**Product**
A robot cell for loose small parts: a collaborative six-axis arm beside a vibratory parts feeder with magazine, camera and control cabinet.

**Who needs it**
Assembly plants that run many short batches. Dedicated feeders take too long to change over, and hand loading ties up an operator. The plant's own technicians set up and service the cell.

**Goals**
- 60 cells a year
- 6 parts a minute, picked and handed over
- Parts of up to 100 g, gripped across 3 to 15 mm
- 5 litres (2 kg) of parts per fill
- Parts that lie badly are offered again without an operator

**Arm**
- 12 kg payload at the tool flange, for other tools that the plant fits
- Reach of at least 1,100 mm from shoulder axis to wrist bend axis
- Works beside people without a fence: ISO 10218-1, ISO/TS 15066
- Can be guided by hand, and holds its load when power fails

**Limits**
- Floor area of 1.8 x 0.9 m, without the arm's sweep
- Fixed parts no higher than 2.1 m
- Pick surface 800 to 1,000 mm up, filling edge at most 1,200 mm
- 400 kg at most

**Must fit**
- Tool flange ISO 9409-1-50-4-M6
- The plant's arm controller: 48 V, 20 A lasting, 30 A peak, a bus, a two-channel emergency stop
- Feeder supply of 230 V, 250 W at most
- Concrete floor, anchored

**Environment and duty**
- Dry hall, two shifts, dust and occasional splashes; arm to IP54

**Maker**
A special-machine builder with its own machining, fabrication and assembly. Regional suppliers cover castings, forgings, mouldings, extrusions, printing, gears, springs, electronics and surface treatment.

**Design reasoning**

**What the brief asks of the structure**

The worst arm pose is 12 kg held out level. With the tool pointing down, the flange's centre lies 1.33 m from the shoulder axis: 12 x 9.81 x 1.33 = 157 N m. The links add an estimated 175 N m, so axis 2 carries about 330 N m. Turned outward, the flange reaches 1.38 m and adds 6 N m more. In the feeder, parts only hop if the tray rises with more than 1 g.

**1. Arm, feeder and camera each stand on the floor**

Bolting the arm to the feeder's chassis would save a column. It would also send up to 480 N m into a 15 mm plate and the feeder's shaking into the arm. The arm therefore gets its own 200 x 5 tube. At 480 N m the tube's top tilts 480,000 x 552 / (210,000 x 14.6e6) = 0.00009 rad, or 0.11 mm at full reach.

The camera's mast has its own foot too, so the trays can't shake the picture directly.

**2. Three joint sizes for six axes**

One large size throughout would put about 2.9 kg more of gear, bearing, motor and brake at each of axes 4 to 6. That alone adds nearly 100 N m at the shoulder. Six separate sizes would multiply the kinds of piece. So: large for axes 1 and 2, medium for 3, small for 4 to 6.

Each joint has a frameless motor, a strain wave gear, a crossed-roller bearing, a brake and a torque sensor. A planetary gear's backlash would blur contact sensing and hand guiding.

| Axis | Needs, N m | Rated / peak |
|---|---|---|
| 2 | 330 | 280 / 480 |
| 3 | about 130 | 140 / 225 |
| 4, 5 | 15 from the payload (12 x 9.81 x 0.129) | 52 / 105 |

- The large motor gives 2.75 x 160 x 0.75 = 330 N m for good, but the gear bears only about 281 on average. Full payload at full stretch is for part of each cycle; a longer hold there needs the brake.
- The next gear size has a circular spline of about 135 mm instead of 110, and would widen the 158 mm neck. I keep the slim joint.
- Axis 1 has an estimated 39 kg m² to turn at full stretch. 280 / 39 = 7 rad/s² reaches 120 deg/s in 0.3 s.
- Its output bearing takes 540 N m of tilt, against 330 at rest.
- The large brake holds 3.2 x 160 = 512 N m, 1.5 times the load.

**3. Hollow castings carry the load and hide the cables**

The lower arm cut from a block of 857 x 168 x 70 mm would start at 27 kg. At 60 a year, die-casting tools aren't worth making. The six links are sand-cast in A356 with 1.2 degrees of draft and 2 mm of machining stock.

The forearm holds the wrist from one side. A fork would need a second bearing and would limit the bend. The price is an eccentric root, so its wall is 9 mm there and thins to 5, with a 30 mm blend.

**4. Two masses swing against each other**

A tray on a heavy base wants roughly five times its mass below it. For trays of 32 and 14.3 kg that is about 230 kg, which breaks the 400 kg limit. Instead, counterweights of 30 and 15.3 kg swing the opposite way, and rubber feet carry what remains.

- Moving 32 kg by 0.75 mm each way at 45.5 Hz takes 32 x 61 = 1,960 N. The magnet gives 300 N, so the springs must do the work.
- Twelve glass-epoxy leaves of 225 N/mm on each side give √(2,700,000 / 31) / 2π = 47 Hz, just above the drive.
- A leaf's free length is 34 mm. At the counterweight's 0.80 mm its stress is 3 x 37,400 x 1.5 x 0.80 / 34² = 116 MPa.
- The 2.5 mm magnet gap keeps at least 2.5 - 0.75 - 0.80 = 0.95 mm at full swing.

**5. The table runs both ways**

Leaning springs need one magnet but throw one way only. That suits the magazine: 15 degrees of lean at 53 Hz gives 2.2 g upward. On the table, a missed part would never come back.

So the table's carrier swings level, and a second magnet lifts the tray 0.4 mm on four flat leaves, with 1.7 g. Changing the phase between the two reverses the flow.

The packs are turned 17 degrees. From the magazine's lip to the window's middle, parts drift 370 x tan 17° = 113 mm sideways. The window lies 105 mm off centre, on the arm's side.

**6. Seeing and gripping**

A backlight under an opal pane of 268 x 156 mm gives outlines. The lens hangs 799 mm above it, 14 and 9.5 mm off its centre. With 16 mm focal length, the camera needs a sensor of about 6 x 3.5 mm.

One pinion drives both jaws by racks: 0.9 x 0.9 / (2 x 0.0064) = 63 N a jaw. At the finger pads, 94 mm below the rails, that force tilts a jaw with 5.9 N m. Plain slides could jam, so each jaw runs on a ball rail.

**7. Cables and stopping**

Power and bus pass from drive board to drive board through 12 mm bores. The cores are gripped at both ends of each tube with 3 mm of slack, so only that length twists.

One large axis at rated torque and full speed delivers 280 x 2.09 = 586 W. Two exceed the supply's 960 W, so the controller shares power. Two processors per joint can each drop the brake. When the arm stands still with more than 280 N m on axis 2, that axis's board must set its brake, and free it for the next move or for hand guiding once the motor carries the load again. That function isn't in the program yet. The emergency stop also drops the feeder's contactor.

**Making**

- Links: sand-cast, milled, painted. The lugs for the cap screws are thicker than the 5 mm walls and need chills or risers.
- Caps, hand shell and fingers: printed PA12. Long covers: vacuum-formed ABS.
- Joint housings: turned 6061. Rotor shafts: turned and ground C45.
- Tray plates, carriers, chassis: laser-cut. Skirts and bands: 2 mm steel with rolled corners.
- Counterweights and stems: sawn bar.
- Columns and mast: sawn tube, welded and coated.
- Bought: gears, bearings, motors, brakes, encoders, leaf springs, magnets, ball rails, camera, enclosure.

**Assembly and service**

1. Anchor the feeder's columns and bolt on the chassis.
2. Clamp the table's spring packs and fit them to its drive base. Add counterweights and carrier, set the swing magnet's gap with a feeler gauge, then fit tray, skirts and bands.
3. Build the magazine in the same way. It comes second, because it blocks the screws at the table's end. Then fit cabinet and mast.
4. Build each joint on its driven link, slide the next casting over it and screw it from that casting's far side. A joint strips in reverse.
5. Push the hand into the arm's adapter as one unit; it mates its plug and is held by two side screws. Anchor the arm's column, bolt on the base with the shoulder, then hang the rest of the arm on the shoulder.
6. Calibrate camera and arm, set the arm's limits, and measure its contact force at the table and under the camera.

Eight screws from below free the table's tray. The pane comes out from above.

**Check against the brief**

- Reach: met, 707 + √(534² + 110²) = 1,252 mm.
- Payload of 12 kg, centred at the flange: within the joints' peaks in motion, with the forearm root's fatigue life to be tested; not yet met as a lasting hold at full stretch, which needs the brake function of section 7. Axis 2 then carries 330 to 340 N m, over its 280 rated. The brake holds 512 / 340 = 1.5 times that and relieves the motor, and the gear, standing still, stays under its 480 peak.
- Six parts a minute: to be tested; I estimate 6 to 7 s a cycle, before any slowing for the contact force, and 10 s are allowed.
- Grip of 3 to 15 mm: met, 0.4 to 20.4 mm. 100 g: met; friction at 0.3 holds 38 N.
- Five litres: met, about 6.7 with a sloped front. With 2 kg in it, the magazine's tuning falls from 55.5 to about 53.7 Hz, close to its 53 Hz drive: to be tested.
- Parts offered again: to be tested.
- Floor area: met, 1,573 x 742 mm. Fixed height: met, about 1,886 mm with the camera's cable.
- Pick surface: met, 903 mm. Filling edge: met, 1,058 mm.
- Mass: met, 323 kg.
- Feeder power: not yet shown. Two 90 W magnets, the 18 W backlight and the 4 W camera take 202 W, which leaves 48 W for controls and losses, still to be added up from their data sheets; the magazine runs only while the table rests.
- Tool flange: met, four M6 on a 50 mm circle, a 31.5 mm pilot and a 6 mm dowel hole. Stop: met, it cuts the arm's 48 V and drops the feeder's contactor. Bus: wired to every joint; its protocol has to be matched to the plant's controller. 48 V supply: met only while the controller shares the power.
- Anchoring: drawn with four M12 at each column and four M8 at the mast; their depth and pull-out load in the plant's concrete must be worked out. Two-shift life: to be tested.
- Holding without power: met by the brakes' ratings, 512 N m against 340 on axis 2, 240 against about 130 on axis 3, and 80 against the payload's 15 on axes 4 and 5.
- Work beside people, hand guiding, IP54: to be tested.
- Yearly 60: the processes suit it, without hard tooling; the maker's hours per cell are still to be worked out.

Weak spots that stay open: the axes' ranges reach the columns, table and mast, so the controller must keep the arm off them. Someone could be pinned there, so these limits have to be safety-rated: both processors of each joint are to check them too, from all six angles on the bus, and either is to stop its joint. The program has no such check so far. Where the arm has to come close, at the table and under the camera, its speed and torque must be set so low that the measured contact force stays within ISO/TS 15066. A knocked mast sways at about 9 Hz and must settle before a picture; its higher modes may lie near the feeder's 45.5 and 53 Hz and are to be tested.

Still to be proved:

- Arm limits and contact force: no cell is released before both are proved.
- Braked holds on axis 2: these hold up release for any tool that loads the axis beyond its rated 280 N m, not for feeding small parts.

design.py (build123d, millimetres) builds the pieces and their assembly, and ends with product, the parts list, where each made piece names the folder of its shop programs. Part 1 of 5:

FILE: design.py
"""Robot feeder cell: a six-axis collaborative arm on its column, and a vibratory parts feeder with magazine, camera and cabinet."""

from dataclasses import dataclass
from math import acos, asin, cos, degrees, pi, radians, sin, tan

from build123d import *


# ---------------------------------------------------------------- the arm's axes and pose
ARM_AT = (-540, 378, 580)  # middle of the foot's underside
SEAM_1, SHOULDER_H = 208, 338  # seam of axis 1, and axis 2, above the foot
LOWER_ARM, ELBOW_OFFSET, FOREARM, WRIST_OFFSET, FLANGE_DROP = 707, 110, 534, 80, 101
SEAM_23, SEAM_4, SEAM_5, SEAM_6 = -85, 96, 68, -52  # where each driven link meets its torque sensor
SPAN_5 = FOREARM - SEAM_4
SWING, LEAN, BEND, HAND_TURN = -46, -11.5, 54.5, 25
SEAM_GAP = 1

# ---------------------------------------------------------------- the arm's outside
WALL, DRAFT, STOCK = 5, 1.2, 2  # sand castings: wall, draft, machining stock
FOOT, FOOT_T, FOOT_R, FOOT_HOLES, FOOT_DOWEL = 200, 14, 10, 170, (-69, -90)
BASE_R, BASE_WAIST, BASE_NECK = 93.5, (89.5, 144), (80, 176)  # radius at the foot; (radius, height) under and over the neck's curve
PAD_X, PAD_W, PAD_H, SOCKET_Y, SOCKET_Z = 98, 92, 56, -24, 33  # the connector's pad
NECK_R, SHOULDER_R, SHOULDER_END, SHOULDER_CAP = 79, 81, 84, 22
ARM_R2, ARM_R3 = 84, 66  # half widths of the lower arm at its two axes
ARM_BACK, ARM_RIM, ARM_COVER = 20, 70, 22  # its back and rim, from the joints' faces; the cover's depth
ARM_SCREWS = [(side * x, z) for x, z in ((48, 165), (40, 547)) for side in (-1, 1)]
ARM_WINDOWS = [(0, 0, 104), (235, 470, 64), (LOWER_ARM, LOWER_ARM, 76)]  # from, to, width; under the cover
ELBOW_R, ELBOW_END, ELBOW_CAP = 64.5, 70, 13
GOOSE_R, GOOSE_BEND, GOOSE_ANGLE = 52.5, 60, 64  # the elbow's neck: radius, bend radius, angle
TUBE_R, TUBE_END, TUBE_CAP = 52, 154, 9
SIDE_R, SIDE_FROM, SIDE_IN, SIDE_RIM, SIDE_COVER, THROAT_R = 49, 168, 71, 106, 16, 15  # the forearm's side arm
SIDE_STEP = (2.5, 60)  # the side arm's inner face steps toward the wrist: how far, and how far before axis 5
SIDE_SCREWS = [(side * 29, x) for x in (215, 385) for side in (-1, 1)]
ROOT_WALL, THROAT_WALL, ROOT_BLEND = 9, 10, 30  # where the side arm leaves the tube: its wall, which thins toward the wrist, the wall behind the throat, and the blend
CABLE_WAY = (44, 13)  # the slot from the tube into the side arm
BEND_R, BEND_END, BEND_CAP = 52.5, -60, 21  # barrel of axis 5
TURN_R, TURN_FROM, TURN_END, TURN_CAP, TURN_BEVEL = 52, -64, 94, 27, 2  # barrel of axis 6
CAP_WALL, CAP_SEAT, COVER_WALL, DIMPLE = 2.5, 4, 2.4, 5.6
COVER_GAP, COVER_FOAM, CAP_GAP, CAP_FOAM = 2, (4, 3), 1, (3, 1.5)  # spacers and bosses leave these gaps, and so squeeze the foam (width, thickness) by a third
LIGHT_Z, LIGHT_H, LIGHT_ARC, BUTTON_D, BUTTON_AT = 8.5, 8, 68, 22, (14, 27)
STATUS_D, STATUS_HOLE, STATUS_Z, STATUS_PCD = 78, 16, 10, 50  # the board under the wrist cap
FLANGE_D, FLANGE_PILOT, FLANGE_PCD, FLANGE_DISC = 63, 31.5, 50, (90, 11)  # ISO 9409-1-50-4-M6
TOOL_SOCKET_AT = (39, 157.5)  # radius, angle
FLANGE_WEB, PANEL_BORE, PANEL_FLANGE = (12, 19), 16, (31, 3)  # the web in the flange's bore; the pilot bore of the hand's socket and plug, and their flanges
PANEL_SCREWS = (11.5, (90, 240))  # radius and angles: uneven, so that socket and plug each go on one way, with their keys toward the dowel


# ---------------------------------------------------------------- the joints
@dataclass(frozen=True)
class Size:
    """One size of joint. Depths run from the driven link's face into the housing; a bolt circle is (diameter, thread, count, length)."""

    name: str
    gear: int  # strain wave gear, cup type
    ratio: int
    sensor_d: float
    sensor_t: float
    pilot_d: float  # the sensor's spigot in the driven link
    hub_d: float  # the sensor's hub, inside its beams
    rim_d: float  # the sensor's rim, outside its beams
    beam: float
    roller: tuple  # crossed-roller bearing: bore, outside, width, roller circle, rollers
    cup: tuple  # flexspline: diameter, length, thickness of its boss
    spline: tuple  # circular spline: diameter, width
    flange_d: float
    flange_t: float
    web: float
    can_d: float
    ledge_t: float  # the casting's inner flange
    stator: tuple  # diameter, length, air gap's diameter
    ball: tuple  # rotor bearings: name, bore, outside
    brake: tuple  # length, disc, N m: it holds 1.5 times the worst load or more; a stronger one would overload the gear in a stop
    lead_r: float  # where the motor's lead passes end shield and brake
    link: tuple
    hub: tuple
    ring: tuple
    mount: tuple
    mount_turn: float
    shield: tuple

    boss_d = property(lambda j: j.hub_d - 6)
    nose_d = property(lambda j: j.ball[1] - 1)  # the seats of wave generator and brake hub
    roller_at = property(lambda j: j.sensor_t - 1)
    cup_at = property(lambda j: j.roller_at + j.roller[2])
    ring_end = property(lambda j: j.cup_at - 1)
    can_at = property(lambda j: j.ring_end + j.web)
    ledge_at = property(lambda j: j.can_at + CAN_FLANGE)
    ledge_end = property(lambda j: j.ledge_at + j.ledge_t)
    spline_end = property(lambda j: j.cup_at + j.cup[1])
    spline_at = property(lambda j: j.spline_end - j.spline[1])
    wall_at = property(lambda j: j.spline_end + j.ring[1] + 1.5)
    ball_at = property(lambda j: j.wall_at + SHAFT_SEAL_W)
    wall_end = property(lambda j: j.ball_at + BALL_W)
    stator_at = property(lambda j: j.wall_end + 2)
    shield_at = property(lambda j: j.stator_at + j.stator[1] + 4)
    brake_at = property(lambda j: j.shield_at + BALL_W)
    brake_end = property(lambda j: j.brake_at + j.brake[0])
    board_at = property(lambda j: j.brake_end + SPACER)
    shaft_end = property(lambda j: j.brake_end + 5)
    tube_end = property(lambda j: j.board_at - 2)
    seal_d = property(lambda j: j.sensor_d + 2 * LIP_SEAL[0])
    pin_turn = property(lambda j: j.mount_turn + 180 / j.mount[2])  # the clocking pin stands between two mount screws


CAN_FLANGE, BALL_W, SPACER, SPIGOT, BRAKE_FLANGE = 4, 7, 12, 3, 5
LIP_SEAL, ROLLER_SEAL, SEAL_GRIP = (3.5, 5), (3, 2.5), 0.08  # section and width of the seal on the sensor's rim, and of the output bearing's own; how much larger they are than their seats
CABLE_TUBE, SHAFT_BORE, SHAFT_TAIL, FLAT = (14, 1), 15.5, 18, 0.4
SHAFT_SEAL_W, TUBE_SEAL, TUBE_BUSH, TUBE_STOP = 4, (20, 3), (16, 6), 3  # seal and bush on the cable tube: outside, width; the lip that the tube stands on
TUBE_BORE, HARNESS_D, RELIEF_NECK, RELIEF_L = CABLE_TUBE[0] - 2 * CABLE_TUBE[1], 6.6, 2.5, 8  # the strain relief at each end of the tube: its bore, the length of its neck and of the whole
SPLINE_PILOT, CLOCK_PIN, PIN_PLAY = 2, (4, 16, 4), 0.2  # the pin: diameter, length, how far it stands into the casting; it is tight in the gear housing only
FRICTION_PLATE, DISC_T, BRAKE_GAP = 1.5, 3, 0.1
LEAD_HOLE = 7  # for the bush of the motor's lead
BOARD_D, BOARD_T, BOARD_PCD, BOARD_LEAD = 76, 1.6, 66, (31, -3)
ROTOR_RING, OUTPUT_RING = (30, 45, 1.7), (28.5, 4.5, 1.3)  # the encoder rings: inside and outside of the tracks, or outside and width; their gap to the board, set with a gauge laid on the spacers
READ_HEADS = {"rotor": (18.4, 270), "output": (11.2, 90)}  # radius and angle under the board: each lies between its ring's master track and nonius track
PLUGS = {"tube power": (31.3, 90), "status": (32, 120), "tube bus": (31, 145), "torque": (30.5, 207), "side power": (31.3, 270), "side bus": (31, 236), "brake": (32.5, 26)}  # radius and angle on the drive board
TERMINAL_PITCH, PHASE_WIRES = 10.4, [(2.5, 2.7), (-3.4, 0.3), (0.6, -4.8)]  # the three wires lie about the place of their lead
HEAT_BLOCK, HEAT_PAD_T = (24, 37, (-50, -20), 10), 2  # inner and outer radius, angles, thickness
MOTOR_SPIN = {"swing": 120, "shoulder": 150, "elbow": 0, "roll": 135, "bend": 90, "turn": -135}  # how each motor is clocked, so that its plugs face their cables
SLIP, SEAT_PLAY, BOND = 0.03, 0.1, 0.06  # play of a turned pilot, of one in a casting, and of a bonded seat
RING_GRIP = 0.04  # the encoder rings sit on tolerance rings, and can be pulled off
LARGE = Size("Large", gear=32, ratio=160, sensor_d=136, sensor_t=14, pilot_d=108, hub_d=66, rim_d=100, beam=14, roller=(26, 112, 22.5, 80, 8), cup=(82, 40, 7), spline=(110, 14),
             flange_d=148, flange_t=18, web=6, can_d=118, ledge_t=10, stator=(100, 35, 64), ball=("6805", 25, 37), brake=(16, 60, 3.2), lead_r=35.5,
             link=(122, 6, 12, 20), hub=(40, 8, 8, 40), ring=(100, 5, 16, 50), mount=(134, 6, 12, 25), mount_turn=0, shield=(109, 4, 4, 20))
MEDIUM = Size("Medium", gear=25, ratio=160, sensor_d=104, sensor_t=12, pilot_d=80, hub_d=50, rim_d=74, beam=11, roller=(20, 85, 18.5, 60, 6), cup=(63, 32, 6), spline=(85, 10),
              flange_d=114, flange_t=14.5, web=5, can_d=92, ledge_t=8, stator=(76, 26, 48), ball=("6805", 25, 37), brake=(13, 52, 1.5), lead_r=31,
              link=(91, 5, 8, 16), hub=(30, 6, 8, 35), ring=(75, 4, 16, 40), mount=(104, 5, 8, 20), mount_turn=22.5, shield=(84, 4, 4, 20))
SMALL = Size("Small", gear=20, ratio=100, sensor_d=82, sensor_t=10, pilot_d=62, hub_d=40, rim_d=56, beam=8, roller=(16, 70, 16.5, 48, 6), cup=(51, 28, 5), spline=(70, 7.5),
             flange_d=92, flange_t=14, web=4, can_d=76, ledge_t=8, stator=(60, 22, 38), ball=("6804", 20, 32), brake=(12, 42, 0.8), lead_r=25.5,
             link=(71, 4, 8, 12), hub=(24, 5, 8, 30), ring=(62, 3, 16, 35), mount=(85, 4, 8, 20), mount_turn=30, shield=(68, 3, 4, 20))
CAP_SCREWS = {"Large": (73, 4), "Medium": (56, 4), "Small": (45.5, 3)}  # radius, thread
CAP_GASKETS = {"Large": 162, "Medium": 126, "Small": 102}  # outside diameters

# ---------------------------------------------------------------- the hand; z = 0 is the tool flange's face
ADAPTER_D, ADAPTER_T, ADAPTER_BORE = 74, 12, 22
HEAD_D, HEAD_T, MOUNT_SCREW_Z = 66, 9, -16  # the hand's head, which two screws from the side hold in the adapter
PILLAR, PILLAR_X, PILLAR_HOLES = (14, 22, 80), 26, 6
GUIDE, GUIDE_R, RACK_H, SLOT_COVER, POST_X = (66, 47, 9), 9, 10, (66, 44, 3), 17
RAIL, RAIL_X, RAIL_Y, RAIL_HOLES = (9, 6.5), (-23, 32), 13.3, (-15.5, 4.5)  # miniature profile rail, size 9
CARRIAGE, CARRIAGE_HOLES, GUIDEWAY_H = (39.9, 20, 8), (16, 15), 10  # its long carriage (MGN9H)
PILLAR_Z = -ADAPTER_T - HEAD_T
GUIDE_Z = PILLAR_Z - PILLAR[2]
MODULE, PINION_TEETH, RACK_X, TAB_X, TAB_T, TAB_H = 0.8, 16, (-21, 29), (16, 29), 5, 23
JAW_CLOSE, JAW_OPEN, JAW_GAP = 9, 1, 19
HAND_MOTOR, MOTOR_SOCKET = (24, 62), (22, 46)  # the socket on its driver: how far from the axis, and how high
COLLAR, COLLAR_Z, LIGHT_BAND, CHIN, HOOD_W = (110, 80, 12), (1, -22), 3, 16, 40
SHELL_TOP, SHELL_LOW, SHELL_END = (94, 60), (78, 51), -136
COLLAR_BOSS, SHELL_RECESS = (12, 2, (46, 4)), (26, 14, 0.8)  # the boss on the collar: diameter, height, place; the recess over each jaw: width, height, depth
FINGER_TIP, FINGER_W, PAD = -220, 20, (2, 9, 18)

# ---------------------------------------------------------------- columns
FLOOR_D, FLOOR_T, ANCHOR_PCD = 320, 10, 260
POST_D, POST_WALL, POST_PLATE_T, POST_RING = 200, 5, 8, (208, 10)  # the arm's column
COLUMN_D, COLUMN_WALL, COLUMN_X, COLUMN_TOP = 160, 8, 230, (230, 12, 196)  # top plate: diameter, thickness, bolt circle

# ---------------------------------------------------------------- shrouds and trays
SHEET, SPLIT, CUT_PLAY = 2, 0.5, 0.5  # SPLIT: half the seam between two halves; CUT_PLAY: the room beside a laser-cut edge
EDGE_BREAK = 0.3  # on the cut edges that hands meet on pieces too long for the tumbler; they are brushed on the flat blank
TABLE_L, TABLE_W, TABLE_R = 800, 402, 70
SKIRT_Z, BAND_Z, PICK_Z = (563, 813), (816, 955), 903
SKIRT_SCREW_Z, BAND_SCREW_Z, SIDE_SCREW_X, SKIRT_END_Y, BAND_END_Y = (623, 688), 861, 162, 90, 76
WINDOW, WINDOW_BORDER = (298, 186), 15
MAG_X, MAG_W, MAG_R, MAG_LIP = (412, 870), 204, 60, (370, 967)
MAG_SKIRT_Z, MAG_BAND_Z, MAG_FLOOR_Z = (651, 915), (918, 1058), 979
MAG_SCREW_X, MAG_SKIRT_SCREW_Z, MAG_BAND_SCREW_Z = (490, 762), (711, 777), 946
LINING, TRAY_T, RIB_T, BACKLIGHT_T = 3, 8, 12, 12
PANE_LEDGE, BAND_LUG, BAND_LUG_Y = 3.5, (70, 32, 20), 20
WINDOW_Y = TABLE_W / 2 - SHEET - 1 - WINDOW[1] / 2

# ---------------------------------------------------------------- chassis and vibratory drives
CHASSIS_Z, CHASSIS_T, LUG, TONGUE_END = 653, 15, (30, 6, 91), 800
ISOLATOR, DRIVE_BASE_T, STROKE, LIFT = (40, 20), 20, 1.5, 0.4
PACK_H, PACK_W, LEAF, SHIM_T, CLAMP, CLAMP_HOLES = 114, 70, (106, 1.5), 0.5, (36, 8), 22  # a leaf gives 225 N/mm
BLOCK_H, BLOCK_T, BLOCK_BACK, BLOCK_HOLES = 40, 25, 23, (10, 10)  # BLOCK_T: the upright block; BLOCK_BACK: the leaning one, behind the face of its leaves
MAGNET, AIR_GAP, ARMATURE, STEM, STEM_DROP = (56, 60, 48), 2.5, (12, 60, 40), (25, 50), 65
CABLE_HOLE, DRIVER_WAY, GAP_SETTING, SWING_ROOM = 24, 20, 2, 5  # holes for cable bushes and for a driver; how far an armature can be set each way; the room between pieces that swing against each other
DRIVE_Z = CHASSIS_Z + CHASSIS_T + ISOLATOR[1]
PACK_Z = DRIVE_Z + DRIVE_BASE_T
HEAD_Z = PACK_Z + PACK_H


@dataclass(frozen=True)
class Shaker:
    """One vibratory drive. Tray and counterweight weigh nearly the same and swing against each other on one line, so that it doesn't pitch on its rubber feet."""

    name: str
    x: float  # its middle
    base: tuple
    feet: tuple  # half spans of the isolators: close together, so that the drive pitches on them far under its working frequency
    tray_packs: list
    weight_packs: list
    leaves: tuple  # in each pack, under the tray and under the counterweight
    throw: float  # how far the leaves lean
    skew: float  # the packs are turned about the upright: the table's so far that the middle of the magazine's stream crosses the middle of the window
    hertz: float  # just under its tuning, so that the magnet gives the full stroke: the table's 32 and 30 kg ring at 47 Hz, the magazine's 14.3 and 15.3 kg at 55.5
    riser_t: float
    carrier: tuple
    hanger: tuple  # height of its underside, thickness
    weight: tuple  # a counterweight's block
    weight_x: float  # and that block's middle
    magnet_x: float
    leads: list  # where the magnets' cords pass the base

    inward = property(lambda drive: -1 if drive.x else 1)  # the end that faces the other drive has the earth straps
    strap_x = property(lambda drive: drive.x + drive.inward * (drive.base[0] / 2 + 22))
    carrier_z = property(lambda drive: HEAD_Z + drive.riser_t)
    deck_z = property(lambda drive: drive.carrier_z + drive.carrier[2])
    stem_x = property(lambda drive: drive.magnet_x - MAGNET[0] / 2 - AIR_GAP - ARMATURE[0] - STEM[0] / 2)


# The table's carrier swings level, and the tray rises and falls on it. In step with the swing, the lift throws the parts toward -x; against it, back toward the magazine.
TABLE = Shaker("Table", x=0, base=(640, 330), feet=(170, 60), tray_packs=[(x, y) for x in (-250, 250) for y in (-122, 122)], weight_packs=[(-270, 0), (270, 0)], leaves=(3, 6), throw=0, skew=-17, hertz=45.5,
               riser_t=5, carrier=(630, 324, 20), hanger=(HEAD_Z - 15, 15), weight=(180, 120, 65), weight_x=263, magnet_x=128, leads=[(60, 95), (-60, 95)])
MAGAZINE = Shaker("Magazine", x=638, base=(396, 164), feet=(110, 60), tray_packs=[(-155, 42), (155, -42)], weight_packs=[(-155, -42), (155, 42)], leaves=(4, 4), throw=15, skew=0, hertz=53,
                  riser_t=15, carrier=(380, 164, 15), hanger=(HEAD_Z, 10), weight=(100, 100, 130), weight_x=55, magnet_x=22, leads=[(80, 0)])
LIFT_LEAF_T, LIFT_CLAMP_T, LIFT_SPACER_T, LIFT_NUT_T, LIFT_X = 1.2, 6, 8, 8, 258  # four flat leaves give 460 N/mm: the tray's own modes lie near 29 Hz, well under the drive's
BRIDGE, MAGNET_STEM = (40, 164, 10), (25, 60, 45)  # they carry the lift's armature and its magnet
RIB_Z = TABLE.deck_z + 3

# ---------------------------------------------------------------- mast, camera, cabinet
MAST, MAST_WALL, MAST_AT, MAST_H, BOOM_END = 40, 2, (431, 135), 1826, -32
MAST_FOOT, MAST_OUTLET_Z = (150, 10, 112), 440  # diameter, thickness, anchor circle
CAMERA, CAMERA_AT, LENS, CAMERA_PLATE = (29, 29, 34), (14, 1746), (28, 44), (46, 72, 5)
CABINET, CABINET_AT, CABINET_WALL, DOOR_T = (380, 190, 380), (372, -149, 179), 1.5, 18
CABINET_BACK = CABINET_AT[1] + CABINET[1]
LOCK_AT = (50, 186)
BRACKET_T, BRACKET_Z, BRACKET_X, BRACKET_SCREW_Z = 6, (283, 465), (210, 311, 720), (310, 432)
COLUMN_PAD = (36, 152, 4)  # the flat seat of the bracket on the round column
BRACKET_Y = -COLUMN_D / 2 - COLUMN_PAD[2]
CABINET_SCREWS = [(x, z) for x in (32, 328) for z in (122, 268)]
RAIL_Z, GLAND_X, GLAND_Z = (82, 232), (32, 96, 124, 152, 330, 64), 345

# ---------------------------------------------------------------- ISO metric screws: pitch, clearance, head, key
METRIC = {2.5: (0.45, 2.9, 4.5, 2), 3: (0.5, 3.4, 5.5, 2.5), 4: (0.7, 4.5, 7, 3), 5: (0.8, 5.5, 8.5, 4), 6: (1, 6.6, 10, 5), 8: (1.25, 9, 13, 6), 10: (1.5, 11, 16, 8)}
BUTTON = {3: (5.7, 1.65, 2), 4: (7.6, 2.2, 2.5), 5: (9.5, 2.75, 3), 6: (10.5, 3.3, 4), 8: (14, 4.4, 5), 10: (17.5, 5.5, 6)}
WASHER = (8.4, 24, 2)  # ISO 7093, M8
UP, DOWN = (Align.CENTER, Align.CENTER, Align.MIN), (Align.CENTER, Align.CENTER, Align.MAX)


# ================================================================ features that many pieces share
def outline(*points):
    """A face from its corners. A third number rounds that corner, or chamfers it if negative."""
    with BuildSketch() as sketch:
        Polygon(*[p[:2] for p in points], align=None)
        for u, v, size in [p for p in points if len(p) > 2]:
            corner = sketch.vertices().sort_by_distance((u, v, 0))[0]
            fillet(corner, size) if size > 0 else chamfer(corner, -size)
    face = sketch.face()
    return face if face.normal_at().Z > 0 else -face


def lathe(*points, plane=Plane.XY, mode=Mode.ADD):
    """Revolves an outline of (radius, height) about the plane's normal."""
    revolve(Plane(plane.origin, plane.x_dir, -plane.y_dir) * outline(*points), Axis(plane.origin, plane.z_dir), mode=mode)


def sleeve(bore, outside, start, end, edge=0):
    """The outline of a plain ring, for lathe()."""
    cut = (-edge,) if edge else ()
    return [(bore / 2, start, *cut), (outside / 2, start, *cut), (outside / 2, end, *cut), (bore / 2, end, *cut)]


def block(x, y, z, mode=Mode.ADD):
    """A box between three pairs of faces."""
    with Locations((sum(x) / 2, sum(y) / 2, sum(z) / 2)):
        Box(abs(x[1] - x[0]), abs(y[1] - y[0]), abs(z[1] - z[0]), mode=mode)


def along_x(x=0, y=0, z=0, way=1):
    return Plane((x, y, z), (0, 1, 0), (way, 0, 0))


def along_y(x=0, y=0, z=0, way=1):
    return Plane((x, y, z), (1, 0, 0), (0, way, 0))


def along_z(x=0, y=0, z=0, way=1):
    return Plane((x, y, z), (1, 0, 0), (0, 0, way))


def facing(plane, depth, way):
    """The plane moved along its normal, and turned over if way is -1."""
    return Plane(plane.origin + plane.z_dir * depth, plane.x_dir, plane.z_dir * way)


def polar(radius, angle):
    return radius * cos(radians(angle)), radius * sin(radians(angle))


def circle_of(diameter, count, turn=0):
    return [polar(diameter / 2, turn + 360 * k / count) for k in range(count)]


def corners(x, y, at=(0, 0)):
    return [(at[0] + i * x, at[1] + k * y) for i, k in ((-1, -1), (1, -1), (1, 1), (-1, 1))]


@dataclass(frozen=True)
class Holes:
    """Like holes in one face; the plane's normal points out of the work."""

    plane: Plane
    spots: list
    d: float
    depth: float
    kind: str = "plain"  # plain, tapped or reamed
    blind: bool = False
    counterbore: tuple = ()
    countersink: float = 0
    pitch: float = 0

    def places(self, sunk=True):
        """Where the head of each screw bears."""
        return [self.plane.location * Pos(u, v, -self.counterbore[1] if self.counterbore and sunk else 0) for u, v in self.spots]

    def threads(self):
        ends = [(p.position, (p * Pos(0, 0, -self.depth)).position) for p in self.places(False)]
        return [{"male": False, "d": self.d, "pitch": self.pitch, "from": list(a), "to": list(b)} for a, b in ends]


def clear(plane, spots, thread, depth, sunk=0, flush=False):
    """Clearance holes; sunk: the depth of a counterbore; flush: a countersink for ISO 10642."""
    _, hole, head, _ = METRIC[thread]
    return Holes(plane, spots, hole, depth, counterbore=(head + 1, sunk) if sunk else (), countersink=round(2.24 * thread + 0.2, 1) if flush else 0)


def tapped(plane, spots, thread, depth, blind=False, pitch=0):
    return Holes(plane, spots, thread, depth, "tapped", blind, pitch=pitch or METRIC[thread][0])


def drill(*patterns):
    for h in patterns:
        r, end = h.d / 2, h.depth
        side = [(r, 0), (r, -end)]
        if h.counterbore:
            side[:1] = [(h.counterbore[0] / 2, 0), (h.counterbore[0] / 2, -h.counterbore[1]), (r, -h.counterbore[1])]
        if h.countersink:
            side[:1] = [(h.countersink / 2, 0), (r, r - h.countersink / 2)]
        if h.blind and h.kind != "plain":
            r, end = ((h.d - h.pitch) / 2, end + 3 * h.pitch) if h.kind == "tapped" else (r - 0.1, end + 1)
            side += [(r, -h.depth), (r, -end)]
        section = Plane.XZ * outline((0, 0), *side, (0, -end - (0.6 * r if h.blind else 0)))
        with Locations(*h.places(False)):
            add(Solid.revolve(section, 360, Axis.Z), mode=Mode.SUBTRACT)


def plate(face, thickness, *holes, brushed=False):
    """A flat piece on z = 0, and the holes that are drilled after cutting. brushed: the edges of its outline are broken."""
    with BuildPart() as piece:
        extrude(face, amount=thickness, dir=(0, 0, 1))
        if brushed:
            chamfer([edge for side in piece.faces().filter_by(Plane.XY) for edge in side.outer_wire().edges()], EDGE_BREAK)
        drill(*holes)
    return piece.part


def turned(profile, *holes):
    with BuildPart() as piece:
        lathe(*profile)
        drill(*holes)
    return piece.part


def taper(length):
    return abs(length) * tan(radians(DRAFT))


def creases(part):
    """The curved edges in which two bodies run into each other."""
    return [e for e in part.edges() if e.geom_type not in (GeomType.LINE, GeomType.CIRCLE)]


def cut_edges(part, thickness):
    """The edges in which the two sides of a bent sheet meet its cut rim."""
    rim = [face for face in part.faces() if 2 * face.area / sum(edge.length for edge in face.edges()) < thickness]
    edges = [edge for face in rim for edge in face.edges()]
    return [edge for edge in edges if edges.count(edge) == 1]


def link_outline(r0, r1, length, start=0):
    """Two circles and their tangents, along +y of the sketch."""
    lean = asin((r0 - r1) / length)
    c, s = cos(lean), sin(lean)
    with BuildSketch() as sketch:
        with BuildLine():
            low = ThreePointArc((-r0 * c, start + r0 * s), (0, start - r0), (r0 * c, start + r0 * s))
            high = ThreePointArc((r1 * c, start + length + r1 * s), (0, start + length + r1), (-r1 * c, start + length + r1 * s))
            Line(low @ 1, high @ 0)
            Line(high @ 1, low @ 0)
        make_face()
    return sketch.face()


def rounded(length, width, radius):
    with BuildSketch() as sketch:
        RectangleRounded(length, width, radius)
    return sketch.face()


# ================================================================ standard screws
def key_socket(across, top, depth):
    with BuildSketch(Plane.XY.offset(top)) as socket:
        RegularPolygon(across / 2, 6, major_radius=False)
    extrude(socket.sketch, amount=-depth, mode=Mode.SUBTRACT)


def shank(d, length):
    tip = min(0.12 * d, 0.6)
    return [(0, -length), (d / 2, -length, -tip)]


def make_cap_screw(d, length):
    _, _, head, key = METRIC[d]
    with BuildPart() as screw:
        lathe(*shank(d, length), (d / 2, 0), (head / 2, 0), (head / 2, d, -d / 10), (0, d))
        key_socket(key, d, 0.55 * d)
    return screw.part


def make_button_screw(d, length):
    head, high, key = BUTTON[d]
    with BuildPart() as screw:
        lathe(*shank(d, length), (d / 2, 0), (head / 2, 0), (head / 2, 0.15 * high), (0.4 * head, 0.7 * high, high), (0.21 * head, high), (0, high))
        key_socket(key, high, 0.6 * high)
    return screw.part


def make_flush_screw(d, length):
    with BuildPart() as screw:
        lathe(*shank(d, length), (d / 2, -0.62 * d), (1.12 * d, 0), (0, 0))
        key_socket(BUTTON[d][2], 0, 0.44 * d)
    return screw.part


def make_tapping_screw():
    with BuildPart() as screw:
        lathe((0, -9.5), (0.3, -9.5), (1.45, -7.2), (1.45, 0), (2.75, 0), (2.75, 2.4, 1.2), (0, 2.4))
        with Locations((0, 0, 2.4)):
            Box(3, 0.6, 1.3, align=DOWN, mode=Mode.SUBTRACT)
            Box(0.6, 3, 1.3, align=DOWN, mode=Mode.SUBTRACT)
    return screw.part


def make_anchor(d, grip):
    """A hexagon-head floor anchor with its captive washer, drawn to where it enters the floor"""
    with BuildPart() as anchor:
        lathe((0, -grip), (d / 2, -grip), (d / 2, 0), (d, 0), (d, 2.5), (0, 2.5))
        with BuildSketch(Plane.XY.offset(2.5)):
            RegularPolygon(18 / 2 if d == 12 else 13 / 2, 6, major_radius=False)
        extrude(amount=0.63 * d)
    return anchor.part


def make_set_screw(d, length):
    with BuildPart() as screw:
        lathe(*shank(d, length), (d / 2, 0), (0, 0))
        key_socket(d / 2, 0, 0.39 * d)
    return screw.part


def make_earth_screw():
    """M6 x 8, with its toothed washer and ring lug."""
    with BuildPart() as screw:
        lathe(*shank(6, 8), (3, 0), (6, 0), (6, 4), (5, 4), (5, 8, -0.6), (0, 8))
        key_socket(4, 8, 3)
    return screw.part


def make_bush(hole, length, bore):
    """A rubber sleeve with a rim, which sits tight in its hole and holds its cable."""
    r, rim = hole / 2 + 0.03, hole / 2 + min(hole / 8, 1.5)
    return turned([(bore / 2, 1), (rim, 1), (rim, 0), (r, 0), (r, -length, -0.2), (bore / 2, -length)])


def make_washer():
    return turned(sleeve(*WASHER[:2], 0, WASHER[2]))


def make_dowel(d, length):
    return turned([(0, 0), (d / 2, 0, -0.6), (d / 2, length, -0.6), (0, length)])


# ================================================================ the joints' pieces
# Each is drawn about its joint's axis, with z the depth from the driven link's face.
def bolt_circle(circle, turn=0):
    return circle_of(circle[0], circle[2], turn)


def sensor_profile(j):
    """Its mouth takes the harness's strain relief."""
    bore, lip = (CABLE_TUBE[0] + BOND) / 2, TUBE_BORE / 2
    return [(lip, 0, 0.8), (j.rim_d / 2, 0), (j.rim_d / 2, -SPIGOT), ((j.pilot_d - SEAT_PLAY) / 2, -SPIGOT, -0.5), ((j.pilot_d - SEAT_PLAY) / 2, 0), (j.sensor_d / 2, 0, -0.5),
            (j.sensor_d / 2, j.sensor_t, -0.5), (j.boss_d / 2, j.sensor_t, -0.3), (j.boss_d / 2, j.roller_at), (bore, j.roller_at, -0.3), (bore, TUBE_STOP), (lip, TUBE_STOP)]


def sensor_windows(j):
    """Four curved slots leave the four gauged beams."""
    middle, width = (j.hub_d + j.rim_d - 1) / 4, (j.rim_d - j.hub_d - 1) / 2
    skip = degrees(asin((j.beam + width) / 2 / middle))
    with BuildSketch() as windows:
        for k in range(4):
            with BuildLine(mode=Mode.PRIVATE) as line:
                CenterArc((0, 0), middle, 90 * k + skip, 90 - 2 * skip)
            SlotArc(line.edge(), width)
    return windows.sketch


def sensor_holes(j):
    return [clear(along_z(z=j.sensor_t), bolt_circle(j.link), j.link[1], j.sensor_t, sunk=j.link[1] + 0.5),
            tapped(along_z(z=j.roller_at), bolt_circle(j.hub, 22.5), j.hub[1], j.roller_at)]


def make_torque_sensor(j):
    with BuildPart() as sensor:
        lathe(*sensor_profile(j))
        extrude(sensor_windows(j), amount=j.sensor_t, dir=(0, 0, 1), mode=Mode.SUBTRACT)
        drill(*sensor_holes(j))
    return sensor.part


def make_gauge_foil(j):
    """Two full strain gauge bridges, one for each safety channel. Each has grids on opposite beams, wired so that the tilting moment cancels."""
    with BuildPart() as foil:
        with BuildSketch():
            Circle(j.hub_d / 2 - 1)
            with PolarLocations(j.rim_d / 4 - 0.5, 4):
                Rectangle(j.rim_d / 2 - 1, j.beam - 3)
            Circle(j.hub_d / 2 - 4.5, mode=Mode.SUBTRACT)
        extrude(amount=-0.4)
    return foil.part


def cable_tube_profile(j):
    """The outside is ground to h6: it runs in the bush and the seal, passes sleeve and sensor, and carries the output's encoder ring."""
    return sleeve(TUBE_BORE, CABLE_TUBE[0], TUBE_STOP, j.tube_end, 0.3)


def make_cable_tube(j):
    return turned(cable_tube_profile(j))


def make_strain_relief():
    """Slit along one side, so that it is laid round the harness; its hole closes it on the cores, and its nose keeps them off the tube's end."""
    bore, neck = HARNESS_D / 2, TUBE_BORE / 2 + 0.03
    return turned([(bore, 1, 2.5), (neck + 1, 1), (neck + 1, 0), (neck, 0), (neck, -BOARD_T), (neck + 0.3, -BOARD_T), (neck - 0.2, -RELIEF_NECK), (neck - 1, -RELIEF_NECK), (bore + 1.2, -RELIEF_L), (bore, -RELIEF_L, 0.6)])


def centring_sleeve_profile(j):
    """Tight in the output bearing's inner ring; it centres the flexspline within 0.01, and guides the cable tube."""
    bore, tight, close, end = (CABLE_TUBE[0] + BOND) / 2, (j.roller[0] + 0.02) / 2, (j.roller[0] - 0.02) / 2, j.cup_at + j.cup[2] - 0.5
    return [(bore, j.roller_at, -0.3), (tight, j.roller_at, -0.3), (tight, j.cup_at - 1.5), (close, j.cup_at - 0.5), (close, end, -0.3), (bore, end, -0.3)]


def make_centring_sleeve(j):
    return turned(centring_sleeve_profile(j))


def make_lip_seal(j):
    """It keeps dust and water out of the joint."""
    inside, outside, width = j.sensor_d / 2, (j.seal_d + SEAL_GRIP) / 2, LIP_SEAL[1]
    return turned([(inside + 0.7, 0), (outside, 0), (outside, width, -0.4), (outside - 1.2, width), (outside - 1.2, 1.2), (inside + 1.6, 1.2), (inside + 1.2, width - 0.5), (inside - 0.2, width - 1.5)])


def make_grease_seal(shaft, outside, width):
    """Its lip faces the gear, at z = 0."""
    inside, r = shaft / 2, outside / 2
    return turned([(inside + 0.6, width), (r, width, -0.3), (r, 0), (r - 1, 0), (r - 1, width - 1), (inside + 1.4, width - 1), (inside + 1, 0.4), (inside - 0.15, 1)])


def shaft_seal_size(j):
    return j.ball[1], j.ball[2] - 4, SHAFT_SEAL_W


def make_tube_bush():
    """In the rotor shaft's tail, next to the output encoder's ring."""
    return turned(sleeve(CABLE_TUBE[0] + 0.05, TUBE_BUSH[0] + 0.04, -TUBE_BUSH[1], 0, 0.3))


def raceway(j, play):
    """Where the two rings of the crossed-roller bearing run on each other."""
    r, middle = j.roller[3] / 2 + play, j.roller_at + j.roller[2] / 2
    half = j.roller[4] / 2 + play
    return [(r, middle - half), (r + 2, middle - half), (r + 2, middle + half), (r, middle + half)]


def make_roller_inner(j):
    bore, r = j.roller[0] / 2, j.roller[3] / 2
    boss = (j.boss_d - SLIP) / 2
    return turned([(bore, j.roller_at), (boss, j.roller_at, -0.5), (boss, j.roller_at + 2), (r, j.roller_at + 2), *raceway(j, 0), (r, j.cup_at), (bore, j.cup_at)],
                  clear(along_z(z=j.cup_at), bolt_circle(j.hub, 22.5), j.hub[1], j.roller[2]))


def roller_holes(j):
    """Blind, so that no grease creeps along the screws."""
    return tapped(along_z(z=j.ring_end), bolt_circle(j.ring), j.ring[1], 2 * j.ring[1] + 2, blind=True)


def make_roller_outer(j):
    r, outside, face, seat = j.roller[3] / 2 + 0.04, (j.roller[1] - SLIP) / 2, j.roller_at + 2, j.roller[3] / 2 + ROLLER_SEAL[0]
    return turned([(r, j.ring_end), (outside, j.ring_end, -0.6), (outside, face, -0.6), (seat, face, -0.3), (seat, face + ROLLER_SEAL[1]), (r, face + ROLLER_SEAL[1]), *raceway(j, 0.04)], roller_holes(j))


def make_roller_seal(j):
    """It shuts the gear's grease room on the output side, ahead of the torque sensor's windows."""
    return make_grease_seal(j.roller[3], j.roller[3] + 2 * ROLLER_SEAL[0] + SEAL_GRIP, ROLLER_SEAL[1])


def flexspline_holes(j):
    return clear(along_z(z=j.cup_at + j.cup[2]), bolt_circle(j.hub, 22.5), j.hub[1], j.cup[2])


def make_flexspline(j):
    bore, boss, r, z = j.roller[0] / 2, (j.hub[0] + METRIC[j.hub[1]][2] + 1) / 2, j.cup[0] / 2, j.cup_at
    return turned([(bore, z), (boss, z), (boss, z + 1.5), (r, z + 1.5, 2), (r, j.spline_end), (r - 0.8, j.spline_end), (r - 0.8, z + 2.3, 1.2), (boss, z + 2.3), (boss, z + j.cup[2]), (bore, z + j.cup[2])],
                  flexspline_holes(j))


def spline_holes(j):
    return clear(along_z(z=j.spline_end), bolt_circle(j.ring), j.ring[1], j.spline[1])


def make_circular_spline(j):
    """Its pilot centres it in the gear housing's bore. Sixteen screws of class 12.9 hold 770, 350 and 165 N m by friction, more than gear or brake give."""
    bore, pilot, outside, nose = j.cup[0] / 2 + 0.2, j.cup[0] / 2 + 2 - 0.01, (j.spline[0] - SLIP) / 2, j.spline_at - SPLINE_PILOT
    return turned([(bore, nose, -0.4), (pilot, nose, -0.4), (pilot, j.spline_at), (outside, j.spline_at, -0.4), (outside, j.spline_end, -0.4), (bore, j.spline_end, -0.4)], spline_holes(j))


def hub_on_flat(j, profile, flat):
    """A hub whose bore has a flat between those depths."""
    with BuildPart() as hub:
        lathe(*profile)
        block((-4, 4), (j.nose_d / 2 - FLAT, j.nose_d / 2 + 0.5), flat)
    return hub.part


def make_wave_generator(j):
    """Its hub reaches into the cup, and holds the seal on the cable tube."""
    bore, r, end, seat, nose = j.nose_d / 2, j.cup[0] / 2 - 1, j.spline_end, TUBE_SEAL[0] / 2, j.spline_at - TUBE_SEAL[1] - 1
    front = [(bore, j.spline_at), (SHAFT_BORE / 2, j.spline_at), (SHAFT_BORE / 2, j.spline_at - 1), (seat, j.spline_at - 1), (seat, nose, -0.3), (bore + 3, nose, -0.5), (bore + 3, j.spline_at)]
    return hub_on_flat(j, [*front, (r, j.spline_at, -0.5), (r, end), (r - 6, end), (r - 6, end - 2), (bore + 3, end - 2), (bore + 3, end + 2), (bore, end + 2, -0.5)], (j.spline_at + 0.5, end))


def pin_hole(j, axis, depth, d, length, spin=0):
    """For the gear housing's pin, which clocks motor and casting; it is drilled from the gear's side."""
    return Holes(facing(axis, depth, -1), circle_of(j.mount[0], 1, -j.pin_turn - spin), d, length)


def gear_housing_profile(j):
    """Its skirt reaches round the torque sensor, and holds the lip seal against a shoulder, 1 clear of the link."""
    front, bore, spigot = j.can_at - j.flange_t, j.cup[0] / 2 + 2, (j.spline[0] - SLIP) / 2
    outside, seat, skirt, shoulder = (j.flange_d - SEAT_PLAY) / 2, j.seal_d / 2, j.sensor_d / 2 + 2, SEAM_GAP + LIP_SEAL[1]
    return [(j.roller[1] / 2, front, -0.5), (skirt, front), (skirt, shoulder), (seat, shoulder), (seat, SEAM_GAP, -0.5), (outside, SEAM_GAP, -0.2), (outside, j.can_at, -0.5), (spigot, j.can_at),
            (spigot, j.spline_at, -0.5), (bore, j.spline_at, -0.3), (bore, j.ring_end, -0.3), (j.roller[1] / 2, j.ring_end)]


def gear_housing_holes(j):
    back, engaged = along_z(z=j.can_at), j.mount[3] - j.ledge_t - CAN_FLANGE
    return [tapped(back, bolt_circle(j.mount, j.mount_turn), j.mount[1], engaged + 1.5, blind=True), clear(along_z(z=j.spline_at), bolt_circle(j.ring), j.ring[1], j.spline_at - j.ring_end),
            Holes(back, circle_of(j.mount[0], 1, j.pin_turn), CLOCK_PIN[0], CLOCK_PIN[1] - CLOCK_PIN[2] - CAN_FLANGE, "reamed", blind=True)]


def make_gear_housing(j):
    return turned(gear_housing_profile(j), *gear_housing_holes(j))


def motor_housing_profile(j):
    mouth, seat, seal, stator, can = j.spline[0] / 2, j.ball[2] / 2, shaft_seal_size(j)[1] / 2, j.stator[0] / 2, j.can_d / 2
    return [(mouth, j.can_at, -0.6), (j.flange_d / 2 - 0.1, j.can_at, -0.3), (j.flange_d / 2 - 0.1, j.ledge_at, -0.6), (can, j.ledge_at), (can, j.shield_at, -0.5), (stator, j.shield_at, -0.5),
            (stator, j.stator_at), (stator - 2, j.stator_at), (stator - 2, j.wall_end), (seat, j.wall_end, -0.5), (seat, j.ball_at), (seal, j.ball_at), (seal, j.wall_at, -0.3),
            (mouth, j.wall_at)]


def motor_housing_holes(j):
    return [clear(along_z(z=j.can_at, way=-1), bolt_circle(j.mount, -j.mount_turn), j.mount[1], CAN_FLANGE), pin_hole(j, Plane.XY, j.can_at, CLOCK_PIN[0] + PIN_PLAY, CAN_FLANGE),
            tapped(along_z(z=j.shield_at), bolt_circle(j.shield, 45), j.shield[1], 10, blind=True)]


def make_motor_housing(j):
    return turned(motor_housing_profile(j), *motor_housing_holes(j))


def make_stator(j):
    outside, inside, start, end = (j.stator[0] - BOND) / 2, j.stator[2] / 2 + 0.4, j.stator_at, j.stator_at + j.stator[1]
    return turned([(inside + 1, start), (outside, start, -0.6), (outside, end - 3), (outside - 1, end - 3), (outside - 1, end, 1), (inside + 1, end), (inside, end - 2), (inside, start + 2)])


def make_rotor(j):
    return turned(sleeve(j.ball[1] + 3 + BOND, j.stator[2], j.stator_at + 2, j.stator_at + j.stator[1] - 2, 0.5))


def shaft_profile(j):
    seat, bore, tail = j.ball[1] / 2 + 0.005, SHAFT_BORE / 2, SHAFT_TAIL / 2
    hub, middle = (j.nose_d - BOND) / 2, (j.ball[1] + 3) / 2
    nose, back, end, bush = j.spline_end + 2, j.shield_at - 2, j.shaft_end, TUBE_BUSH[0] / 2
    return [(bore, j.spline_at), (hub, j.spline_at, -0.5), (hub, nose), (seat, nose, -0.2), (seat, j.wall_end), (middle, j.wall_end, -0.3), (middle, back, -0.3), (seat, back),
            (seat, j.brake_at + 0.2, -0.2), (hub, j.brake_at + 0.2), (hub, j.brake_end + 1, -0.2), (tail, j.brake_end + 1), (tail, end, -0.3), (bush, end, -0.3), (bush, end - TUBE_BUSH[1]), (bore, end - TUBE_BUSH[1])]


def shaft_flats(j):
    """How far from the axis the two flats lie, and their depths: for the wave generator and for the brake's hub."""
    return (j.nose_d - BOND) / 2 - FLAT, [(j.spline_at, j.spline_end + 1), (j.brake_at + 1, j.brake_end + 1)]


def make_rotor_shaft(j):
    across, spans = shaft_flats(j)
    with BuildPart() as shaft:
        lathe(*shaft_profile(j))
        for span in spans:
            block((-5, 5), (across, across + 1), span, mode=Mode.SUBTRACT)
    return shaft.part


def ball_track(j, play):
    r, half = j.ball[1] / 2 + 1.9 + play, 1.3 + play
    return [(r, BALL_W / 2 - half), (r + 1, BALL_W / 2 - half), (r + 1, BALL_W / 2 + half), (r, BALL_W / 2 + half)]


def make_ball_inner(j):
    bore, r = j.ball[1] / 2, j.ball[1] / 2 + 1.9
    return turned([(bore, 0, -0.3), (r, 0), *ball_track(j, 0), (r, BALL_W), (bore, BALL_W, -0.3)])


def make_ball_outer(j):
    r, outside = j.ball[1] / 2 + 1.95, j.ball[2] / 2
    return turned([(r, 0.3), (outside - 2, 0.3), (outside - 2, 0), (outside, 0, -0.3), (outside, BALL_W, -0.3), (outside - 2, BALL_W), (outside - 2, BALL_W - 0.3), (r, BALL_W - 0.3), *ball_track(j, 0.05)[::-1]])


def shield_profile(j):
    seat, spigot, z = j.ball[2] / 2, (j.stator[0] - SLIP) / 2, j.shield_at
    return [(seat, z - 2, -0.5), (spigot, z - 2, -0.5), (spigot, z), (j.can_d / 2, z, -0.3), (j.can_d / 2, j.brake_at, -0.3), (seat - 1.5, j.brake_at), (seat - 1.5, z + BALL_W - 1.8), (seat, z + BALL_W - 1.8)]


def shield_holes(j):
    face = along_z(z=j.brake_at)
    return [clear(face, bolt_circle(j.shield, 45), j.shield[1], BALL_W), Holes(face, [(j.lead_r, 0)], LEAD_HOLE, BALL_W + 2)]


def make_end_shield(j):
    return turned(shield_profile(j), *shield_holes(j))


def brake_holes(j):
    back = along_z(z=j.brake_end)
    return [clear(back, bolt_circle(j.shield, 45), j.shield[1], j.brake[0], sunk=j.brake[0] - BRAKE_FLANGE), tapped(back, circle_of(BOARD_PCD, 3, 60), 3, j.brake[0]), Holes(back, [(j.lead_r, 0)], LEAD_HOLE - 1.5, j.brake[0])]


def brake_square(j, play=0):
    """The hub's driving square, on which the disc slides."""
    side = j.nose_d + 5 + play
    return rounded(side, side, side / 4)


def make_brake_body(j):
    """Spring-applied: springs and pressure plate clamp the disc against the brake's own steel friction plate, so no force reaches the rotor's bearings."""
    room, hub, body, z = j.brake[1] / 2 + 0.5, j.ball[1] / 2 + 2.5, max(BOARD_D, j.can_d - 26) / 2, j.brake_at
    square, plate_face, pressure_face = hub + 3.5, z + FRICTION_PLATE, z + FRICTION_PLATE + DISC_T + BRAKE_GAP
    step = [(j.can_d / 2, z + BRAKE_FLANGE), (body, z + BRAKE_FLANGE)] if body < j.can_d / 2 else []
    return turned([(square, z), (j.can_d / 2, z), *step, (body, j.brake_end), (hub, j.brake_end), (hub, pressure_face + 1), (square, pressure_face + 1), (square, pressure_face),
                   (room, pressure_face), (room, plate_face), (square, plate_face)], *brake_holes(j))


def make_brake_disc(j):
    """Lined on both faces; it floats on the hub."""
    with BuildPart() as disc:
        with BuildSketch(along_z(z=j.brake_at + FRICTION_PLATE + BRAKE_GAP / 2)):
            Circle(j.brake[1] / 2)
            add(brake_square(j, BOND), mode=Mode.SUBTRACT)
        extrude(amount=DISC_T)
    return disc.part

def make_brake_hub(j):
    bore, z = j.nose_d / 2, j.brake_at + 0.2
    with BuildPart() as hub:
        extrude(along_z(z=z) * brake_square(j), amount=FRICTION_PLATE + DISC_T + 0.5)
        lathe((0, z), (bore + 2, z), (bore + 2, z + 9), (0, z + 9))
        lathe((0, z), (bore + 0.5, z), (bore, z + 0.5), (bore, z + 9), (0, z + 9), mode=Mode.SUBTRACT)
        block((-4, 4), (bore - FLAT, bore + 0.5), (z + 2, z + 9))
    return hub.part


def make_rotor_ring():
    """Absolute over one turn: a master track of 32 pole pairs, with poles 2 long, and a nonius track of 31 inside it. The hub is coned, to clear the motor's lead."""
    bore, inside, outside, top = (SHAFT_TAIL - RING_GRIP) / 2, ROTOR_RING[0] / 2, ROTOR_RING[1] / 2, SPACER - 1 - ROTOR_RING[2]
    return turned([(bore, 0, -0.5), (12, 0), (12, 2), (inside + 2, 2), (outside, top - 2), (outside, top), (inside, top), (inside, 4), (bore, 4)])


def make_output_ring():
    """The same two tracks, with poles 1.28 long: the field of either ring has died away at the other's read head."""
    return turned(sleeve(CABLE_TUBE[0] - RING_GRIP, OUTPUT_RING[0], -OUTPUT_RING[1], 0, 0.3))


def heat_block_outline():
    inside, outside, (start, end), _ = HEAT_BLOCK
    with BuildSketch() as sector:
        add(disc_outline(2 * outside, 2 * inside))
        add(outline((0, 0), polar(2 * outside, start), polar(2 * outside, end)), mode=Mode.INTERSECT)
        fillet(sector.vertices(), 2)
    return sector.face()


def make_heat_block():
    """Leads the bridge's heat from the board, through a soft pad, into the brake's body and the housing."""
    return plate(heat_block_outline(), HEAT_BLOCK[3])


def make_heat_pad():
    return plate(heat_block_outline(), HEAT_PAD_T)


def make_board_spacer():
    return turned(sleeve(3.2, 6, 0, SPACER))


def board_holes():
    return Holes(along_z(z=BOARD_T), circle_of(BOARD_PCD, 3, 60), 3.2, BOARD_T)


def terminal_spots():
    """Minus and plus of the supply that comes in, and of the one that goes on."""
    return [(x + side * TERMINAL_PITCH / 2, y) for x, y in (polar(*PLUGS[name]) for name in ("side power", "tube power")) for side in (-1, 1)]


def phase_spots():
    return [(BOARD_LEAD[0] + u, BOARD_LEAD[1] + v) for u, v in PHASE_WIRES]


def make_drive_board():
    top = along_z(z=BOARD_T)
    return turned(sleeve(TUBE_BORE, BOARD_D, 0, BOARD_T), board_holes(), Holes(top, terminal_spots(), 3.2, BOARD_T), Holes(top, phase_spots(), 2.5, BOARD_T))


# ================================================================ the links
# A casting is its skin, less its core, less what is machined. "more" is the stock that the pattern adds to the end faces.
PRINT = 30  # how far a core runs out of its casting
AXIS_1 = along_z(z=SEAM_1, way=-1)  # each joint's face and the way into its housing, as the housing has them
AXIS_23 = along_y(y=SEAM_23)
AXIS_4 = along_x()
AXIS_5 = along_y(y=SEAM_5, way=-1)
AXIS_6 = along_z(WRIST_OFFSET, 0, SEAM_6)


def housing_core(j, axis, front, end):
    """The room of one joint, with stock on its seats, and a print at each end."""
    mouth, neck, room = j.flange_d / 2 - STOCK, j.can_d / 2 + 0.5 - STOCK, j.flange_d / 2 + 1
    lathe((0, front - PRINT), (mouth, front - PRINT), (mouth, j.ledge_at - STOCK), (neck, j.ledge_at - STOCK), (neck, j.ledge_end + STOCK), (room, j.ledge_end + STOCK),
          (room, end + PRINT), (0, end + PRINT), plane=axis)


def cap_lugs(j, axis, end):
    """Takes the lugs for the cap's screws out of a core."""
    radius, thread = CAP_SCREWS[j.name]
    with BuildSketch(facing(axis, end + STOCK, -1)) as lugs:
        with PolarLocations(radius + 4, 4, 45):
            SlotCenterToCenter(8, 2 * thread + 4)
    extrude(lugs.sketch, amount=4 * thread + 4, mode=Mode.SUBTRACT)


def housing_seat(j, axis, front, name, skip=None):
    """Bores the seat of one joint: the pilot bore, both faces of the inner flange, and its holes."""
    r, neck = j.flange_d / 2, j.can_d / 2 + 0.5
    lathe((0, front), (r + 0.5, front), (r, front + 0.5), (r, j.ledge_at), (neck + 0.5, j.ledge_at), (neck, j.ledge_at + 0.5), (neck, j.ledge_end), (r + 0.9, j.ledge_end),
          (r + 0.9, j.ledge_end + 4), (0, j.ledge_end + 4), plane=axis, mode=Mode.SUBTRACT)
    drill(mount_holes(j, axis, skip), clocking_hole(j, axis, name))


def clocking_hole(j, axis, name):
    return pin_hole(j, axis, j.ledge_at, CLOCK_PIN[0] + PIN_PLAY, j.ledge_t, spin=MOTOR_SPIN[name])


def mount_spots(j, skip):
    return [spot for k, spot in enumerate(bolt_circle(j.mount, j.mount_turn)) if k != skip]


def mount_holes(j, axis, skip=None):
    return clear(facing(axis, j.ledge_at, -1), [(u, -v) for u, v in mount_spots(j, skip)], j.mount[1], j.ledge_t)


def cap_holes(j, axis, end):
    radius, thread = CAP_SCREWS[j.name]
    return tapped(facing(axis, end, 1), circle_of(2 * radius, 4, 45), thread, 2.5 * thread + 1, blind=True)


def link_holes(j, face, thickness):
    return tapped(face, bolt_circle(j.link), j.link[1], thickness)


def link_face(j, face, thickness):
    """Bores the pilot for a torque sensor, and taps its screws' holes."""
    r = j.pilot_d / 2
    lathe((0, 0), (r + 0.5, 0), (r, -0.5), (r, -thickness - 1), (0, -thickness - 1), plane=face, mode=Mode.SUBTRACT)
    drill(link_holes(j, face, thickness))


def link_print(j, face, thickness):
    r = j.pilot_d / 2 - STOCK
    lathe((0, PRINT), (r, PRINT), (r, -thickness - 2), (0, -thickness - 2), plane=face)


def barrel(radius, start, end, plane):
    """A barrel that is drawn from a mould parted at 0."""
    lathe((0, start), (radius - taper(start), start), (radius, 0, 100), (radius - taper(end), end), (0, end), plane=plane)


# ---------------------------------------------------------------- base
def base_skin(more=0):
    with BuildPart() as skin:
        top = SEAM_1 - SEAM_GAP + more
        extrude(along_z(z=-more) * rounded(FOOT + 2 * taper(more), FOOT + 2 * taper(more), FOOT_R), amount=FOOT_T + more, taper=DRAFT)
        lathe((0, 1), (BASE_R, 1), (*BASE_WAIST, 70), (*BASE_NECK, 50), (NECK_R - taper(more), top), (0, top))
        extrude(along_z(PAD_X - 20, z=1) * rounded(40, PAD_W, 8), amount=PAD_H - 1, taper=DRAFT)
    return skin.part


def base_core():
    with BuildPart() as core:
        housing_core(LARGE, AXIS_1, SEAM_GAP, SEAM_1)
        wide = BASE_R - WALL - 1
        lathe((0, FOOT_T - 4), (LARGE.flange_d / 2, FOOT_T - 4), (wide - 1, FOOT_T + 6), (wide - 4, BASE_WAIST[1] - 12), (LARGE.flange_d / 2, BASE_WAIST[1] + 6), (0, BASE_WAIST[1] + 6))
    return core.part


def foot_holes():
    return clear(along_z(z=FOOT_T), corners(FOOT_HOLES / 2, FOOT_HOLES / 2), 8, FOOT_T, sunk=8)


SOCKET_FACE = along_x(PAD_X - 3, SOCKET_Y, SOCKET_Z)


def base_holes():
    dowel = Holes(along_z(z=FOOT_T), [FOOT_DOWEL], 6.1, FOOT_T)
    socket = Holes(facing(SOCKET_FACE, 4, 1), [(0, 0)], 20, 27, "tapped", counterbore=(30, 4), pitch=1.5)
    return [foot_holes(), dowel, socket]


def make_base():
    with BuildPart() as base:
        add(base_skin())
        add(base_core(), mode=Mode.SUBTRACT)
        housing_seat(LARGE, AXIS_1, SEAM_GAP, "swing")
        drill(*base_holes())
    return base.part


def make_base_socket():
    return turned([(5, -10), (10, -10), (10, 0), (13.5, 0), (13.5, 23), (14.5, 23), (14.5, 29, -1), (11, 29), (11, 12), (0, 12), (0, -6), (5, -6)])


# ---------------------------------------------------------------- shoulder: axis 2 along y, through the origin
SHOULDER_FACE, SHOULDER_FLOOR = along_z(z=SEAM_1 - SHOULDER_H, way=-1), 14


def shoulder_skin(more=0):
    with BuildPart() as skin:
        front, foot = SEAM_23 + SEAM_GAP - more, SEAM_1 - SHOULDER_H - more
        lathe((0, front), (SHOULDER_R, front), (SHOULDER_R, SHOULDER_END + more), (0, SHOULDER_END + more), plane=along_y())
        lathe((0, foot), (NECK_R, foot), (NECK_R, 0), (0, 0))
        fillet(creases(skin.part), 4)
    return skin.part


def shoulder_core():
    with BuildPart() as core:
        floor, r = SEAM_1 - SHOULDER_H + SHOULDER_FLOOR, NECK_R - WALL - 1
        lathe((0, floor), (r, floor, 4), (r, -20), (0, -20))
        lathe((0, -10), (SHOULDER_R, -10), (SHOULDER_R, LARGE.ledge_end + 7), (0, LARGE.ledge_end + 7), plane=AXIS_23, mode=Mode.SUBTRACT)
        link_print(LARGE, SHOULDER_FACE, SHOULDER_FLOOR)
        housing_core(LARGE, AXIS_23, SEAM_GAP, SHOULDER_END - SEAM_23)
        cap_lugs(LARGE, AXIS_23, SHOULDER_END - SEAM_23)
    return core.part


def make_shoulder():
    with BuildPart() as shoulder:
        add(shoulder_skin())
        add(shoulder_core(), mode=Mode.SUBTRACT)
        housing_seat(LARGE, AXIS_23, SEAM_GAP, "shoulder")
        link_face(LARGE, SHOULDER_FACE, SHOULDER_FLOOR)
        drill(cap_holes(LARGE, AXIS_23, SHOULDER_END - SEAM_23))
    return shoulder.part


# ---------------------------------------------------------------- lower arm: along z from axis 2
ARM_HUBS = [(LARGE, along_y(y=SEAM_23), 14, SHOULDER_R - 2, ARM_R2), (MEDIUM, along_y(y=SEAM_23, z=LOWER_ARM), 12, ELBOW_R - 2.5, ARM_R3)]  # size, face, flange, radii
ARM_BOSS = ARM_COVER + COVER_GAP - DIMPLE - COVER_WALL


def arm_plane(depth):
    """A section of the lower arm, so far from its joints' faces."""
    return along_y(y=SEAM_23 - depth, way=-1)


def arm_outline(inset=0):
    return link_outline(ARM_R2 - inset, ARM_R3 - inset, LOWER_ARM)


def arm_beam(inset, more=0):
    with BuildPart() as beam:
        extrude(arm_plane(ARM_RIM - inset + more) * arm_outline(inset - taper(more)), amount=ARM_RIM - ARM_BACK - 2 * inset + more, dir=(0, 1, 0), taper=DRAFT)
        fillet(beam.faces().sort_by(Axis.Y)[-1].edges(), 16 - inset)
    return beam.part


def lower_arm_skin(more=0):
    with BuildPart() as skin:
        add(arm_beam(0, more))
        for _, face, _, r, wide in ARM_HUBS:
            lathe((0, more), (r - more * 0.05, more), (wide - 2, -ARM_BACK - 22), (0, -ARM_BACK - 22), plane=face)
    return skin.part


def arm_windows():
    with BuildSketch() as windows:
        for start, end, width in ARM_WINDOWS:
            with Locations((0, (start + end) / 2)):
                SlotCenterToCenter(end - start, width, rotation=90) if end > start else Circle(width / 2)
    return windows.sketch
